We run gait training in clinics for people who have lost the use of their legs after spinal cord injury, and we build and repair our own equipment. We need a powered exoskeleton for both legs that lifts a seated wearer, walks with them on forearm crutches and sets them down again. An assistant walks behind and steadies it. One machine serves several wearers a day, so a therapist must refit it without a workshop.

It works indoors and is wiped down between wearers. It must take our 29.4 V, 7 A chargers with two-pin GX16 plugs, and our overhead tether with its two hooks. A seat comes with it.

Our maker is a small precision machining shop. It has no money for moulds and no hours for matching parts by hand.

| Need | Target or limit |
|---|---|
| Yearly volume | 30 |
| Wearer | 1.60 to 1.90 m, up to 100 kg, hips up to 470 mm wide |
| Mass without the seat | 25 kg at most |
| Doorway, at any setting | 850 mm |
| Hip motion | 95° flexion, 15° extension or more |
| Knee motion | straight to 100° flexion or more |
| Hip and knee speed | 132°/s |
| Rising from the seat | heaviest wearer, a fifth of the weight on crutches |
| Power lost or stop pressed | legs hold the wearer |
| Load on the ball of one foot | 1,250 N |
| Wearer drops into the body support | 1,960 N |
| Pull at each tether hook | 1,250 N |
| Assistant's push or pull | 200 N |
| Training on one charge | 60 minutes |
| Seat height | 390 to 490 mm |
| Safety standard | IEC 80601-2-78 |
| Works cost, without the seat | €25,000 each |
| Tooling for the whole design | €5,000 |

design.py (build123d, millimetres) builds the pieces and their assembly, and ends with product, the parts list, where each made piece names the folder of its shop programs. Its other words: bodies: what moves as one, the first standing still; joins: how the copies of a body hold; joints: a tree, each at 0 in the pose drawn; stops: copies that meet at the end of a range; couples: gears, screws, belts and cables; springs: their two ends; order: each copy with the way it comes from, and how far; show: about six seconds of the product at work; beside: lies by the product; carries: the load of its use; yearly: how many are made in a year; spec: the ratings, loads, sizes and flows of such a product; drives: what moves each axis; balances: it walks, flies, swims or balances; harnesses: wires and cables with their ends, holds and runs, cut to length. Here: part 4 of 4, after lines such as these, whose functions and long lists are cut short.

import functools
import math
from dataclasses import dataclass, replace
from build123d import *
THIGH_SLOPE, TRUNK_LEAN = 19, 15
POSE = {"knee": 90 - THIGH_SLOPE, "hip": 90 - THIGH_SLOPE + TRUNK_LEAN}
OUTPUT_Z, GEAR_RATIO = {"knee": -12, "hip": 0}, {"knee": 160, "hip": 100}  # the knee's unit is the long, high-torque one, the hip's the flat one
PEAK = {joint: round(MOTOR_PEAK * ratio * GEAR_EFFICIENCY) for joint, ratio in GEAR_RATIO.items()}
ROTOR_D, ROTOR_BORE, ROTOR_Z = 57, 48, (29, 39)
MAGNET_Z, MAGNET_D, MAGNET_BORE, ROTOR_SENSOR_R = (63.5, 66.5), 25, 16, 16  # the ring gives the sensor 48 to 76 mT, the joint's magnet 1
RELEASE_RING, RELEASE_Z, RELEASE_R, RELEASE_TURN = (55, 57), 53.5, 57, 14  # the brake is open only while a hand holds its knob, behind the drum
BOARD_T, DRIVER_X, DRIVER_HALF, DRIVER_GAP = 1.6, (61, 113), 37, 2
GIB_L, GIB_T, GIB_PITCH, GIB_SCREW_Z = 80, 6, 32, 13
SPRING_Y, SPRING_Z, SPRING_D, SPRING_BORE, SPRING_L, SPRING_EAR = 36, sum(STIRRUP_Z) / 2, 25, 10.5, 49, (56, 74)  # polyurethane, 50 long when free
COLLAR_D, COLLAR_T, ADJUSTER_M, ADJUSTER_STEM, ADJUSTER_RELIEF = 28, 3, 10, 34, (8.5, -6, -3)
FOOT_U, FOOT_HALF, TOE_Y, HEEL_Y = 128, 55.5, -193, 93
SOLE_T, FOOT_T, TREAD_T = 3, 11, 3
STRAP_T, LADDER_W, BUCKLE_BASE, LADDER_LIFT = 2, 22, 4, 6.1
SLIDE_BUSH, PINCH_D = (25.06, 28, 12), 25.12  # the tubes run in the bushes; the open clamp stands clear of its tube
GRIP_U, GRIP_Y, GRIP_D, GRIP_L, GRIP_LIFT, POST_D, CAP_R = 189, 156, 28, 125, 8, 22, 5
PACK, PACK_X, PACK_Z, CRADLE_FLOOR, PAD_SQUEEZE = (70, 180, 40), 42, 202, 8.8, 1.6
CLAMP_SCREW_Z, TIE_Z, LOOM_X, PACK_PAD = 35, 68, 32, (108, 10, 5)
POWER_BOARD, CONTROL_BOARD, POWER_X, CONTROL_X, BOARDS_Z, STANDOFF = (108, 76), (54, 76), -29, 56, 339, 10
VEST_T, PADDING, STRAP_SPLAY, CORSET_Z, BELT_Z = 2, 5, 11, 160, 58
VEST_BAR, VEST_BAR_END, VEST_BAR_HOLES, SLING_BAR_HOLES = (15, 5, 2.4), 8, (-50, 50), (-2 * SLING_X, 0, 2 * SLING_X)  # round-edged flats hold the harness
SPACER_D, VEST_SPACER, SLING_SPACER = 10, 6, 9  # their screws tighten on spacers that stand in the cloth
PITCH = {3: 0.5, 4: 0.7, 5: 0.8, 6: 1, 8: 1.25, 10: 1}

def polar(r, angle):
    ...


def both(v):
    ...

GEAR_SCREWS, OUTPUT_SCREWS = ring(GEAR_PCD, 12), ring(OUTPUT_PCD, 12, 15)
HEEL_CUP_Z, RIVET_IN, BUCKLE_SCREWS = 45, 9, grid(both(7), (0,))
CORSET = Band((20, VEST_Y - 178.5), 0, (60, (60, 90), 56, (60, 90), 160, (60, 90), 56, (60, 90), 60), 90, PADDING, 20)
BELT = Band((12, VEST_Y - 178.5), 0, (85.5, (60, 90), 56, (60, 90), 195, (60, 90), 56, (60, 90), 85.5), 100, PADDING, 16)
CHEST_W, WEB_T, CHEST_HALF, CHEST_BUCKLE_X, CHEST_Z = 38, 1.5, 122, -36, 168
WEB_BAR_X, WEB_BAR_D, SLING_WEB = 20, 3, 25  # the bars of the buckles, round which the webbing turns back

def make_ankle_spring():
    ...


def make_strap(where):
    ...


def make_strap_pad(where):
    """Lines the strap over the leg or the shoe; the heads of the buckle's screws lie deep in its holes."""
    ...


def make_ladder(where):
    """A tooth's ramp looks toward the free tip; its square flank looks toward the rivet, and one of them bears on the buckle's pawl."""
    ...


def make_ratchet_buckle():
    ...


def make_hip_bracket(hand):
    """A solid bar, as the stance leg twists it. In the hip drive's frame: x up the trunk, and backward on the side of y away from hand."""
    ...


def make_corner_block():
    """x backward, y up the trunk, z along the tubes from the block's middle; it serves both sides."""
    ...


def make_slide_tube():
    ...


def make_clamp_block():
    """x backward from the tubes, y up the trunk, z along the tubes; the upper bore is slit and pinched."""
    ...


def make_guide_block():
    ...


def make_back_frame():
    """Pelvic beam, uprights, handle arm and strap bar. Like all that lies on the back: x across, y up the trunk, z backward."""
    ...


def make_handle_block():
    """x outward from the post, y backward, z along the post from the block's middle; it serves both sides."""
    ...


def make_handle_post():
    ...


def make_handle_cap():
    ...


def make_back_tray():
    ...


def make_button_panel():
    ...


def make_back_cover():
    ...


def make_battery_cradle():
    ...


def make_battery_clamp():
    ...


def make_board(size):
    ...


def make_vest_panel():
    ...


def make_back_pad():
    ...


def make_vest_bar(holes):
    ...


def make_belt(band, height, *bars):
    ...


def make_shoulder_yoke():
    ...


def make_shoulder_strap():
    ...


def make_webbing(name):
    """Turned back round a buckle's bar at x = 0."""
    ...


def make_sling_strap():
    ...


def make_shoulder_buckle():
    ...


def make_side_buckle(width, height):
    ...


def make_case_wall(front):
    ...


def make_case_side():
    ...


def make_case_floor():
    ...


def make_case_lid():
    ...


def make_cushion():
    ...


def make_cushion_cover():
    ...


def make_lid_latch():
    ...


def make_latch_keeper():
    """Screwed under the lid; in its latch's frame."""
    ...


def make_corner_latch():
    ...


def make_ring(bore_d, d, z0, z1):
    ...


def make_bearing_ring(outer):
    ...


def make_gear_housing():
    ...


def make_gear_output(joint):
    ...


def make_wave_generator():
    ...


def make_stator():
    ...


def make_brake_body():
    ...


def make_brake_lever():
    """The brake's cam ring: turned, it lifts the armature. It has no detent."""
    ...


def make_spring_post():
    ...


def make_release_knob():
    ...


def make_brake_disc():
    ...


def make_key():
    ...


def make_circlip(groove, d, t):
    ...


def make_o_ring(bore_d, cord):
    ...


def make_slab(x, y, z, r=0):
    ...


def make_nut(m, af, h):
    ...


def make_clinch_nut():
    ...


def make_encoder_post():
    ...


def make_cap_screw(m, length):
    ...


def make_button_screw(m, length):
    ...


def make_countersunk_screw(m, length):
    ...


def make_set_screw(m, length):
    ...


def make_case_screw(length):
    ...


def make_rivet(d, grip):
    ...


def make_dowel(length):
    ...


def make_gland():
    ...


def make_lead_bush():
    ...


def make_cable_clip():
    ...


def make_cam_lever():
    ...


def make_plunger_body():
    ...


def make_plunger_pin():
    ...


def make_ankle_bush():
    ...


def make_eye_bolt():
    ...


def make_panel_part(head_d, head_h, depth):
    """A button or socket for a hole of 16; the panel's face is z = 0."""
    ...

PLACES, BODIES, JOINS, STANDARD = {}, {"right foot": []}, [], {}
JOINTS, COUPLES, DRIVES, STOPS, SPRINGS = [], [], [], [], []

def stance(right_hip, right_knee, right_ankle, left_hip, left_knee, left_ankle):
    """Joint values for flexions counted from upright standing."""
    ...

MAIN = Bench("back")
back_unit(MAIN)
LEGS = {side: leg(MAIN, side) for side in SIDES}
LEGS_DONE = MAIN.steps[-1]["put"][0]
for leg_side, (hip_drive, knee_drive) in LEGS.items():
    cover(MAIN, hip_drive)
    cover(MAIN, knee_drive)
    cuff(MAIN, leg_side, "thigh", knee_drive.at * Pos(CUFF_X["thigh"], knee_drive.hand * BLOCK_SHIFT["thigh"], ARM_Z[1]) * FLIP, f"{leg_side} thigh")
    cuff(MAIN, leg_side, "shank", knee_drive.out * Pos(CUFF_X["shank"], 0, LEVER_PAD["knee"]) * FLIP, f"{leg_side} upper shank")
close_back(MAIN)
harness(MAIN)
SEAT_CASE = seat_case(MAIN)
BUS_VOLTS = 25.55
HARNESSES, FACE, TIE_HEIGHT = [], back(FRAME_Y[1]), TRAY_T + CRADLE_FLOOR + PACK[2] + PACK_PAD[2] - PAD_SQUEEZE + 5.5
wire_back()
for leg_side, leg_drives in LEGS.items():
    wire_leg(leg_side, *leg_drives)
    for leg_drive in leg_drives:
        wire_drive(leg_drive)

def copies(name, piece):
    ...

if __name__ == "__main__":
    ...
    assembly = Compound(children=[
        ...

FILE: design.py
        *copies("Shank strap", make_strap("shank")),  # Shank strap
        *copies("Thigh strap pad", make_strap_pad("thigh")),  # Thigh strap pad
        *copies("Shank strap pad", make_strap_pad("shank")),  # Shank strap pad
        *copies("Instep strap pad", make_strap_pad("instep")),  # Instep strap pad
        *copies("Toe strap pad", make_strap_pad("toe")),  # Toe strap pad
        *copies("Instep strap", make_strap("instep")),  # Instep strap
        *copies("Toe strap", make_strap("toe")),  # Toe strap
        *copies("Hip bracket right", make_hip_bracket(-1)),  # Hip bracket right
        *copies("Hip bracket left", make_hip_bracket(1)),  # Hip bracket left
        *copies("Corner block", make_corner_block()),  # Corner block
        *copies("Slide tube", make_slide_tube()),  # Slide tube
        *copies("Clamp block", make_clamp_block()),  # Clamp block
        *copies("Guide block", make_guide_block()),  # Guide block
        *copies("Back frame", make_back_frame()),  # Back frame
        *copies("Handle block", make_handle_block()),  # Handle block
        *copies("Handle post", make_handle_post()),  # Handle post
        *copies("Handle cap", make_handle_cap()),  # Handle cap
        *copies("Back tray", make_back_tray()),  # Back tray
        *copies("Button panel", make_button_panel()),  # Button panel
        *copies("Back cover", make_back_cover()),  # Back cover
        *copies("Battery cradle", make_battery_cradle()),  # Battery cradle
        *copies("Battery clamp", make_battery_clamp()),  # Battery clamp
        *copies("Pack pad", make_slab(*PACK_PAD, 2)),  # Pack pad
        *copies("Power board", make_board(POWER_BOARD)),  # Power board
        *copies("Control board", make_board(CONTROL_BOARD)),  # Control board
        *copies("Vest panel", make_vest_panel()),  # Vest panel
        *copies("Back pad", make_back_pad()),  # Back pad
        *copies("Corset", make_belt(CORSET, CORSET_Z, "corset")),  # Corset
        *copies("Hip belt", make_belt(BELT, BELT_Z, "sling", "belt")),  # Hip belt
        *copies("Vest bar", make_vest_bar(VEST_BAR_HOLES)),  # Vest bar
        *copies("Sling bar", make_vest_bar(SLING_BAR_HOLES)),  # Sling bar
        *copies("Shoulder yoke", make_shoulder_yoke()),  # Shoulder yoke
        *copies("Shoulder strap", make_shoulder_strap()),  # Shoulder strap
        *copies("Chest strap right", make_webbing("Chest strap right")),  # Chest strap right
        *copies("Chest strap left", make_webbing("Chest strap left")),  # Chest strap left
        *copies("Belt tab", make_webbing("Belt tab")),  # Belt tab
        *copies("Buckle loop", make_webbing("Buckle loop")),  # Buckle loop
        *copies("Yoke loop", make_webbing("Yoke loop")),  # Yoke loop
        *copies("Shoulder webbing", make_webbing("Shoulder webbing")),  # Shoulder webbing
        *copies("Sling strap", make_sling_strap()),  # Sling strap
        *copies("Strap end", make_webbing("Strap end")),  # Strap end
        *copies("Tucked strap end", make_webbing("Tucked strap end")),  # Tucked strap end
        *copies("Case front", make_case_wall(True)),  # Case front
        *copies("Case back", make_case_wall(False)),  # Case back
        *copies("Case side", make_case_side()),  # Case side
        *copies("Case floor", make_case_floor()),  # Case floor
        *copies("Case lid", make_case_lid()),  # Case lid
        *copies("Cushion", make_cushion()),  # Cushion
        *copies("Cushion cover", make_cushion_cover()),  # Cushion cover
        *copies("Stator", make_stator()),  # Stator
        *copies("Rotor", make_ring(ROTOR_BORE, ROTOR_D, *ROTOR_Z)),  # Rotor
        *copies("Gear housing", make_gear_housing()),  # Gear housing
        *copies("Gear output", make_gear_output("hip")),  # Gear output
        *copies("Wave generator", make_wave_generator()),  # Wave generator
        *copies("Knee stator", make_stator()),  # Knee stator
        *copies("Knee rotor", make_ring(ROTOR_BORE, ROTOR_D, *ROTOR_Z)),  # Knee rotor
        *copies("Knee gear housing", make_gear_housing()),  # Knee gear housing
        *copies("Knee gear output", make_gear_output("knee")),  # Knee gear output
        *copies("Knee wave generator", make_wave_generator()),  # Knee wave generator
        *copies("Bearing outer ring", make_bearing_ring(True)),  # Bearing outer ring
        *copies("Bearing inner ring", make_bearing_ring(False)),  # Bearing inner ring
        *copies("Brake body", make_brake_body()),  # Brake body
        *copies("Brake disc", make_brake_disc()),  # Brake disc
        *copies("Brake lever", make_brake_lever()),  # Brake lever
        *copies("Spring post", make_spring_post()),  # Spring post
        *copies("Release knob", make_release_knob()),  # Release knob
        *copies("Wave washer", make_ring(20, 23.8, 0, 0.5)),  # Wave washer
        *copies("Key", make_key()),  # Key
        *copies("Shaft circlip", make_circlip(11.5, 15.5, 1)),  # Shaft circlip
        *copies("Tube circlip", make_circlip(23.9, 30, 1.2)),  # Tube circlip
        *copies("Case O-ring", make_o_ring(90.5, 1.5)),  # Case O-ring
        *copies("Output O-ring", make_o_ring(64, 1.5)),  # Output O-ring
        *copies("Ring magnet", make_ring(MAGNET_BORE, MAGNET_D, *MAGNET_Z)),  # Ring magnet
        *copies("Set screw", make_set_screw(3, 6)),  # Set screw
        *copies("Output magnet", make_ring(0, 4, 0, 2)),  # Output magnet
        *copies("Encoder post", make_encoder_post()),  # Encoder post
        *copies("Board spacer", make_ring(3.2, 6, 0, DRIVER_GAP)),  # Board spacer
        *copies("Thermal pad", make_slab(36, 16, DRIVER_GAP + 0.5)),  # Thermal pad
        *copies("Cable gland", make_gland()),  # Cable gland
        *copies("Gland nut", make_nut(12, 15, 3)),  # Gland nut
        *copies("Lead bush", make_lead_bush()),  # Lead bush
        *copies("Cable clip", make_cable_clip()),  # Cable clip
        *copies("Dowel", make_dowel(22)),  # Dowel
        *copies("Lever dowel", make_dowel(24)),  # Lever dowel
        *copies("Cross pin", make_dowel(36)),  # Cross pin
        *copies("Cam lever", make_cam_lever()),  # Cam lever
        *copies("Plunger body", make_plunger_body()),  # Plunger body
        *copies("Plunger pin", make_plunger_pin()),  # Plunger pin
        *copies("Front ankle spring", make_ankle_spring()),  # Front ankle spring
        *copies("Rear ankle spring", make_ankle_spring()),  # Rear ankle spring
        *copies("Ankle bush", make_ankle_bush()),  # Ankle bush
        *copies("Slide bush", make_ring(*SLIDE_BUSH[:2], 0, SLIDE_BUSH[2])),  # Slide bush
        *copies("Ankle washer", make_ring(8.4, 24, 0, 2)),  # Ankle washer
        *copies("Vest spacer", make_ring(5.3, SPACER_D, 0, VEST_SPACER)),  # Vest spacer
        *copies("Sling spacer", make_ring(5.3, SPACER_D, 0, SLING_SPACER)),  # Sling spacer
        *copies("Lock nut", make_nut(ADJUSTER_M, 16, 5)),  # Lock nut
        *copies("Eye bolt", make_eye_bolt()),  # Eye bolt
        *copies("Ratchet buckle", make_ratchet_buckle()),  # Ratchet buckle
        *copies("Thigh ladder", make_ladder("thigh")),  # Thigh ladder
        *copies("Shank ladder", make_ladder("shank")),  # Shank ladder
        *copies("Instep ladder", make_ladder("instep")),  # Instep ladder
        *copies("Toe ladder", make_ladder("toe")),  # Toe ladder
        *copies("Shoulder buckle black", make_shoulder_buckle()),  # Shoulder buckle black
        *copies("Shoulder buckle bright", make_shoulder_buckle()),  # Shoulder buckle bright
        *copies("Side buckle", make_side_buckle(CHEST_W, 10)),  # Side buckle
        *copies("Sling buckle", make_side_buckle(SLING_WEB, 8)),  # Sling buckle
        *copies("Grip", make_ring(POST_D, GRIP_D, 0, GRIP_L)),  # Grip
        *copies("Battery pack", make_slab(*PACK, 5)),  # Battery pack
        *copies("Stop button", make_panel_part(32, 21, 22)),  # Stop button
        *copies("Power button", make_panel_part(13, 4, 22)),  # Power button
        *copies("Charge socket", make_panel_part(15, 7, 16)),  # Charge socket
        *copies("Panel nut", make_nut(16, 19, 3)),  # Panel nut
        *copies("Standoff", make_ring(3, 4.2, 0, STANDOFF)),  # Standoff
        *copies("Clinch nut", make_clinch_nut()),  # Clinch nut
        *copies("Insert M3", make_ring(3, 4, -5, 0)),  # Insert M3
        *copies("Insert M4", make_ring(4, 5, -6, 0)),  # Insert M4
        *copies("Rivet 4x6", make_rivet(4, 6)),  # Rivet 4x6
        *copies("Rivet 4x8", make_rivet(4, 8)),  # Rivet 4x8
        *copies("Rivet 5x5", make_rivet(5, 5)),  # Rivet 5x5
        *copies("Rivet 5x7", make_rivet(5, 7)),  # Rivet 5x7
        *copies("Rivet 5x8", make_rivet(5, 8)),  # Rivet 5x8
        *copies("Rivet 5x12", make_rivet(5, 12)),  # Rivet 5x12
        *copies("Rivet 5x14", make_rivet(5, 14)),  # Rivet 5x14
        *copies("Case screw", make_case_screw(25)),  # Case screw
        *copies("Latch screw", make_case_screw(13)),  # Latch screw
        *copies("Lid latch", make_lid_latch()),  # Lid latch
        *copies("Latch keeper", make_latch_keeper()),  # Latch keeper
        *copies("Corner latch", make_corner_latch()),  # Corner latch
        *copies("Button screw M3x6", make_button_screw(3, 6)),  # Button screw M3x6
        *copies("Button screw M3x10", make_button_screw(3, 10)),  # Button screw M3x10
        *copies("Button screw M3x16", make_button_screw(3, 16)),  # Button screw M3x16
        *copies("Button screw M4x6", make_button_screw(4, 6)),  # Button screw M4x6
        *copies("Button screw M4x8", make_button_screw(4, 8)),  # Button screw M4x8
        *copies("Button screw M4x12", make_button_screw(4, 12)),  # Button screw M4x12
        *copies("Button screw M4x16", make_button_screw(4, 16)),  # Button screw M4x16
        *copies("Button screw M5x10", make_button_screw(5, 10)),  # Button screw M5x10
        *copies("Button screw M5x20", make_button_screw(5, 20)),  # Button screw M5x20
        *copies("Button screw M6x10", make_button_screw(6, 10)),  # Button screw M6x10
        *copies("Button screw M6x30", make_button_screw(6, 30)),  # Button screw M6x30
        *copies("Button screw M6x35", make_button_screw(6, 35)),  # Button screw M6x35
        *copies("Button screw M8x35", make_button_screw(8, 35)),  # Button screw M8x35
        *copies("Cap screw M3x10", make_cap_screw(3, 10)),  # Cap screw M3x10
        *copies("Cap screw M3x16", make_cap_screw(3, 16)),  # Cap screw M3x16
        *copies("Cap screw M3x20", make_cap_screw(3, 20)),  # Cap screw M3x20
        *copies("Cap screw M3x25", make_cap_screw(3, 25)),  # Cap screw M3x25
        *copies("Cap screw M4x16", make_cap_screw(4, 16)),  # Cap screw M4x16
        *copies("Cap screw M4x25", make_cap_screw(4, 25)),  # Cap screw M4x25
        *copies("Cap screw M4x35", make_cap_screw(4, 35)),  # Cap screw M4x35
        *copies("Cap screw M6x16", make_cap_screw(6, 16)),  # Cap screw M6x16
        *copies("Cap screw M6x20", make_cap_screw(6, 20)),  # Cap screw M6x20
        *copies("Cap screw M6x35", make_cap_screw(6, 35)),  # Cap screw M6x35
        *copies("Cap screw M8x12", make_cap_screw(8, 12)),  # Cap screw M8x12
        *copies("Countersunk screw M5x12", make_countersunk_screw(5, 12)),  # Countersunk screw M5x12
        *copies("Countersunk screw M5x20", make_countersunk_screw(5, 20)),  # Countersunk screw M5x20
        *copies("Countersunk screw M6x25", make_countersunk_screw(6, 25)),  # Countersunk screw M6x25
    ])


def made(stuff, *names):
    return {name: {"folder": name.lower().replace(" ", "_"), "material": stuff[0], "finish": stuff[1]} for name in names}


def bought(what, finish, grams=None, **more):
    return {"bought": what, "finish": finish, **({"grams": grams} if grams else {}), **more}


def thread(male, d, pitch, z0, z1, at=(0, 0)):
    return {"male": male, "d": d, "pitch": pitch, "from": [*at, z0], "to": [*at, z1]}


BLACK_7075, BLACK_6061, BLACK_SHEET = ((f"aluminium {grade}", "black anodised") for grade in ("7075-T6", "6061-T6", "5052-H32"))
SHAFT_STEEL, STAINLESS, BOARD = ("alloy steel 42CrMo4", "blackened steel"), ("stainless steel 303", "stainless steel"), ("FR4", "green plastic")
GLOSS, BLACK_PP, BLACK_ABS, BLACK_PLY = ("PA12", "gloss black paint"), ("PP", "black plastic"), ("ABS", "black plastic"), ("plywood", "matt black paint")
PAD_FOAM, BLACK_FOAM, CLOTH, WEBBING = ("foam", "#1c2133 fabric"), ("foam", "black fabric"), ("fabric", "black fabric"), ("fabric", "#333337 fabric")
MOTOR = "frameless brushless motor 90 x 8, 24 V 230 W, 0.77 N m, 1.7 N m peak, 2515 rpm"  # both windings still give 132 degrees a second at 21 V
KNEE_MOTOR = "frameless brushless motor 90 x 8, fast winding, 24 V 365 W, 0.77 N m, 1.7 N m peak, 4025 rpm"
GEAR = "strain wave reducer size 25, 100:1, flat, 120 N m peak, with Oldham hub and sealed crossed roller bearing"
KNEE_GEAR = "strain wave reducer size 25, 160:1, high-torque hat type 34 long, 229 N m peak, with Oldham hub and sealed crossed roller bearing"
BRAKE = "spring-applied brake 24 V 7 W, 1.5 N m, with self-resetting hand release"
PLUNGER = "spring index plunger 5, M10 x 1"
PANEL_THREAD = thread(True, 16, 1, 0, -10)

PIECES = {
    **made(BLACK_7075, "Drive case", "Output lever", "Thigh bar", "Shank bar", "Lower thigh", "Lower shank", "Thigh gib", "Thigh index gib", "Shank gib", "Shank index gib", "Stirrup", "Thigh cuff block",
           "Thigh bow", "Shank cuff block", "Shank bow", "Hip bracket right", "Hip bracket left", "Corner block", "Slide tube", "Knee output lever", "Knee stop",
           "Hip stop", "Eye plate", "Stirrup left", "Foot plate right", "Foot plate left", "Back frame"),
    **made(BLACK_6061, "End shield", "Clamp block", "Guide block", "Handle block", "Handle post", "Anchor bar", "Vest bar", "Sling bar"),
    **made(SHAFT_STEEL, "Motor shaft", "Ankle pin", "Spring seat", "Front adjuster", "Rear adjuster"),
    **made(BLACK_SHEET, "Gland plate", "Strap lug", "Back tray", "Button panel", "Battery clamp"),
    **made(BOARD, "Servo driver", "Encoder board", "Power board", "Control board"),
    **made(GLOSS, "Knee drum right", "Knee drum left", "Knee inner cover right", "Knee inner cover left", "Hip drum right", "Hip drum left", "Hip inner cover right",
           "Hip inner cover left", "Ankle housing", "Ankle inner cover", "Back cover"),
    **made(("phenolic laminate", "brown plastic"), "Slide liner"),
    **made(STAINLESS, "Thigh slide nut", "Shank slide nut"),
    **made(("spring steel", "steel"), "Release spring"),
    **made(("rubber NR", "black rubber"), "Sole"),
    **made(("rubber NR", "#4a4a4c rubber"), "Tread"),
    **made(BLACK_PP, "Heel cup", "Instep strap", "Toe strap"),
    **made(("PET", "black plastic"), "Thigh strap", "Shank strap"),
    **made(BLACK_ABS, "Thigh shell", "Shank shell"),
    **made(PAD_FOAM, "Thigh pad", "Shank pad", "Side pad"),
    **made(BLACK_FOAM, "Thigh strap pad", "Shank strap pad", "Instep strap pad", "Toe strap pad", "Knee pad", "Pack pad", "Back pad", "Cushion"),
    **made(("aluminium 6061-T6", "aluminium"), "Handle cap", "Encoder rod", "Magnet carrier"),
    **made(("PA12", "dark grey plastic"), "Battery cradle"),
    **made(CLOTH, "Vest panel", "Corset", "Hip belt", "Chest strap right", "Chest strap left", "Belt tab", "Sling strap", "Yoke loop", "Tucked strap end"),
    **made(WEBBING, "Shoulder yoke", "Shoulder strap", "Shoulder webbing", "Buckle loop", "Strap end"),
    **made(BLACK_PLY, "Case front", "Case back", "Case side", "Case floor", "Case lid"),
    **made(("leather", "#2e2f33 leather"), "Cushion cover"),
    "Stator": bought(MOTOR, "copper", 270),
    "Rotor": bought(MOTOR, "steel", 56),
    "Gear housing": bought(GEAR, "steel", 480),
    "Gear output": bought(GEAR, "steel", 330, threads=[thread(False, 4, 0.7, 0, 8, at) for at in OUTPUT_SCREWS]),
    "Wave generator": bought(GEAR, "steel", 100),
    "Knee stator": bought(KNEE_MOTOR, "copper", 270),
    "Knee rotor": bought(KNEE_MOTOR, "steel", 56),
    "Knee gear housing": bought(KNEE_GEAR, "steel", 540),
    "Knee gear output": bought(KNEE_GEAR, "steel", 620, threads=[thread(False, 4, 0.7, OUTPUT_Z["knee"], OUTPUT_Z["knee"] + 8, at) for at in OUTPUT_SCREWS]),
    "Knee wave generator": bought(KNEE_GEAR, "steel", 150),
    "Bearing outer ring": {"bought": "BEARING 6802"},
    "Bearing inner ring": {"bought": "BEARING 6802"},
    "Brake body": bought(BRAKE, "zinc steel", 160),
    "Brake disc": bought(BRAKE, "blackened steel", 25),
    "Brake lever": bought(BRAKE, "zinc steel", 10, threads=[{"male": False, "d": 4, "pitch": 0.7, "from": [RELEASE_R, 0, RELEASE_Z], "to": [RELEASE_R - 7, 0, RELEASE_Z]}]),
    "Spring post": bought("post for a tension spring, M3 x 10 with hexagon", "zinc steel", 1.5, threads=[thread(True, 3, 0.5, 0, -10)]),
    "Release knob": bought("thumb screw M4 x 6 with high collar", "red plastic", 3, threads=[thread(True, 4, 0.7, 0, -6)]),
    "Wave washer": bought("wave spring washer 20 x 24 for ball bearings", "steel", 0.4),
    "Key": bought("parallel key DIN 6885 A 4 x 4 x 8", "steel", 0.9),
    "Shaft circlip": bought("circlip DIN 471 12 x 1", "blackened steel", 0.5, material="spring steel", flexible=True),
    "Tube circlip": bought("circlip DIN 471 25 x 1.2", "blackened steel", 1.9, material="spring steel", flexible=True),
    "Case O-ring": {"bought": "ORING 90.5x1.5"},
    "Output O-ring": {"bought": "ORING 64x1.5"},
    "Ring magnet": bought("sintered neodymium ring magnet 25 x 16 x 3, polar magnetised with four poles on its rim", "chrome", 6.5),
    "Set screw": {"bought": "ISO4026 M3x6"},
    "Output magnet": bought("disc magnet 4 x 2, diametral", "chrome", 0.2),
    "Encoder post": bought("aluminium hexagon spacer M3 x 20, male and female", "aluminium", 1.4, threads=[thread(True, 3, 0.5, 0, -4), thread(False, 3, 0.5, 20, 13)]),
    "Board spacer": bought("nylon spacer 3.2 x 6 x 2", "white plastic", 0.05, material="PA6"),
    "Thermal pad": bought("thermal gap pad 36 x 16 x 2.5", "#8fa3b8 rubber", 3, material="silicone"),
    "Cable gland": bought("GLAND M12", "black plastic"),
    "Gland nut": bought("gland lock nut M12 x 1.5", "steel", 2, threads=[thread(False, 12, 1.5, 0, 3)]),
    "Lead bush": bought("nylon snap bush for a hole of 13", "black plastic", 0.3, material="PA6", flexible=True),
    "Cable clip": bought("steel cable P-clip 6 with lined loop, DIN 3016", "blackened steel", 4),
    "Dowel": bought("hardened dowel pin ISO 8734 5 x 22", "steel", 3.4),
    "Lever dowel": bought("hardened dowel pin ISO 8734 5 x 24", "steel", 3.7),
    "Cross pin": bought("hardened dowel pin ISO 8734 5 x 36", "steel", 5.5),
    "Cam lever": bought("cam clamping lever with stud M6 x 20", "black paint", 32, threads=[thread(True, 6, 1, 0, -20)]),
    "Plunger body": bought(PLUNGER, "blackened steel", 11, threads=[thread(True, 10, 1, 0, -GIB_T)]),
    "Plunger pin": bought(PLUNGER, "black plastic", 8),
    "Front ankle spring": bought("polyurethane spring 25 x 10.5 x 50, 95 Shore A, 430 N/mm", "black rubber", 24, material="TPU"),
    "Rear ankle spring": bought("polyurethane spring 25 x 10.5 x 50, 90 Shore A, 260 N/mm", "#2b2b2e rubber", 24, material="TPU"),
    "Ankle bush": bought("flanged wrapped bush 18 x 20 x 12, steel-backed PTFE, 140 MPa", "bronze", 7),
    "Slide bush": bought("plastic plain bearing bush 25 x 28 x 12", "dark grey plastic", 2.1, material="acetal (POM)"),
    "Ankle washer": bought("large washer ISO 7093 M8", "blackened steel", 6.2),
    "Vest spacer": bought("aluminium spacer 5.3 x 10 x 6", "aluminium", 0.9),
    "Sling spacer": bought("aluminium spacer 5.3 x 10 x 9", "aluminium", 1.4),
    "Lock nut": {"bought": "ISO4035 M10x1"},
    "Eye bolt": bought("collar eye bolt M8, working load 200 kg", "stainless steel", 32, threads=[thread(True, 8, 1.25, 0, -13)]),
    "Ratchet buckle": bought("ratchet buckle for ladder straps of 22", "aluminium", 24, threads=[thread(False, 4, 0.7, 0, BUCKLE_BASE, at) for at in BUCKLE_SCREWS]),
    "Thigh ladder": bought("toothed ladder strap 22 wide, thigh length", "#3c3c3e plastic", 11, material="TPU"),
    "Shank ladder": bought("toothed ladder strap 22 wide, shank length", "#3c3c3e plastic", 11, material="TPU"),
    "Instep ladder": bought("toothed ladder strap 22 wide, instep length", "#3c3c3e plastic", 11, material="TPU"),
    "Toe ladder": bought("toothed ladder strap 22 wide, toe length", "#3c3c3e plastic", 11, material="TPU"),
    "Shoulder buckle black": bought("adjustable quick-release buckle for webbing of 38, black", "black paint", 44),
    "Shoulder buckle bright": bought("adjustable quick-release buckle for webbing of 38, polished", "chrome", 44),
    "Side buckle": bought("side-release buckle for webbing of 38, adjustable at both ends", "black plastic", 22),
    "Sling buckle": bought("adjustable aluminium quick-release buckle for webbing of 25, 9 kN", "black paint", 30),
    "Grip": bought("rubber grip 22 x 125", "black rubber", 34, material="rubber"),
    "Battery pack": bought("lithium-ion pack 7S2P 25.55 V 5.7 Ah with protection, thermistor and leads", "#1f5fbf plastic", 900),
    "Stop button": bought("emergency stop button 16 mm, 2 NC, 30 V 3 A, with leads", "red plastic", 28, threads=[PANEL_THREAD]),
    "Power button": bought("latching push button 16 mm, 36 V 3 A, with leads", "stainless steel", 16, threads=[PANEL_THREAD]),
    "Charge socket": bought("charging socket GX16, 2 pins, 7 A, with leads", "chrome", 12, threads=[PANEL_THREAD]),
    "Panel nut": bought("panel nut M16 x 1", "steel", 2.6, threads=[thread(False, 16, 1, 0, 3)]),
    "Standoff": {"bought": "STANDOFF M3x10"},
    "Clinch nut": {"bought": "CLINCH M4"},
    "Insert M3": {"bought": "INSERT M3x5"},
    "Insert M4": {"bought": "INSERT M4x6"},
    "Rivet 4x6": {"bought": "RIVET 4x6"},
    "Rivet 4x8": {"bought": "RIVET 4x8"},
    "Rivet 5x5": {"bought": "RIVET 5x5"},
    "Rivet 5x7": {"bought": "RIVET 5x7"},
    "Rivet 5x8": {"bought": "RIVET 5x8"},
    "Rivet 5x12": {"bought": "RIVET 5x12"},
    "Rivet 5x14": {"bought": "RIVET 5x14"},
    "Case screw": bought("TAPPING 3.5x25", "zinc steel"),
    "Latch screw": bought("TAPPING 3.5x13", "zinc steel"),
    "Lid latch": bought("toggle latch 108 x 42", "stainless steel", 60),
    "Latch keeper": bought("angled keeper for a toggle latch", "stainless steel", 12),
    "Corner latch": bought("case draw latch 44 x 38", "stainless steel", 50),
    **STANDARD,
}
PIECES["Front adjuster"]["threads"] = PIECES["Rear adjuster"]["threads"] = [thread(True, ADJUSTER_M, PITCH[ADJUSTER_M], ADJUSTER_RELIEF[1], -ADJUSTER_STEM)]
PIECES["Lower shank"]["threads"] = [{"male": False, "d": ADJUSTER_M, "pitch": PITCH[ADJUSTER_M], "from": [SPRING_EAR[0], y, SPRING_Z], "to": [SPRING_EAR[1], y, SPRING_Z]}
                                    for y in both(SPRING_Y)]

product = {
    "name": "Lower limb rehabilitation exoskeleton",
    "yearly": 30,
    "pieces": PIECES,
    "bodies": BODIES,
    "joins": JOINS,
    "joints": JOINTS,
    "stops": STOPS,
    "couples": COUPLES,
    "drives": DRIVES,
    "springs": SPRINGS,
    "harnesses": HARNESSES,
    "order": MAIN.steps,
    "balances": True,  # it walks, but the wearer's crutches or an assistant keep it upright
    "beside": SEAT_CASE,
    "carries": [{"on": ["Tread-1", "Tread-2"], "newtons": 1000}],  # the wearer
    "show": [{"move": stance(75, 55, 10, 75, 55, 10), "seconds": 1},
             {"move": stance(0, 0, 0, 0, 0, 0), "seconds": 1.5},
             {"move": stance(0, 0, 0, 45, 60, 0), "seconds": 0.8},
             {"move": stance(-8, 4, 14, 22, 8, 0), "seconds": 0.8},
             {"move": stance(0, 0, 0, 37, 55, 0), "seconds": 0.7},
             {"move": stance(0, 0, 0, 0, 0, 0), "seconds": 0.6},
             {"move": stance(POSE["hip"], POSE["knee"], 0, POSE["hip"], POSE["knee"], 0), "seconds": 1.5}],
    "spec": {"grams": 25000,
             "volts": BUS_VOLTS,
             "loads": [{"joint": "left knee", "newton_metres": PEAK["knee"]}, {"joint": "left hip", "newton_metres": PEAK["hip"]},
                       {"on": "Foot plate left-1", "newtons": 1250, "way": [0, 0, 1], "at": [FOOT_U, -125, SOLE_T]},  # all the weight on the ball of one foot
                       {"on": "Handle post-2", "newtons": 200, "way": [0, 1, 0]},  # the assistant steadies the wearer
                       {"on": "Thigh bow-2", "newtons": 1180, "way": [0, *polar(1, THIGH_SLOPE - 90)]},
                       {"on": "Shank bow-2", "newtons": 1090, "way": [0, -1, 0]},
                       {"on": "Sling bar-1", "newtons": 1960, "way": [0, 0, -1]},  # the wearer drops into the slings
                       {"on": "Eye bolt-2", "newtons": 1250, "way": [0, 0, 1]}]},  # a safety tether catches wearer and robot, at twice their weight
}
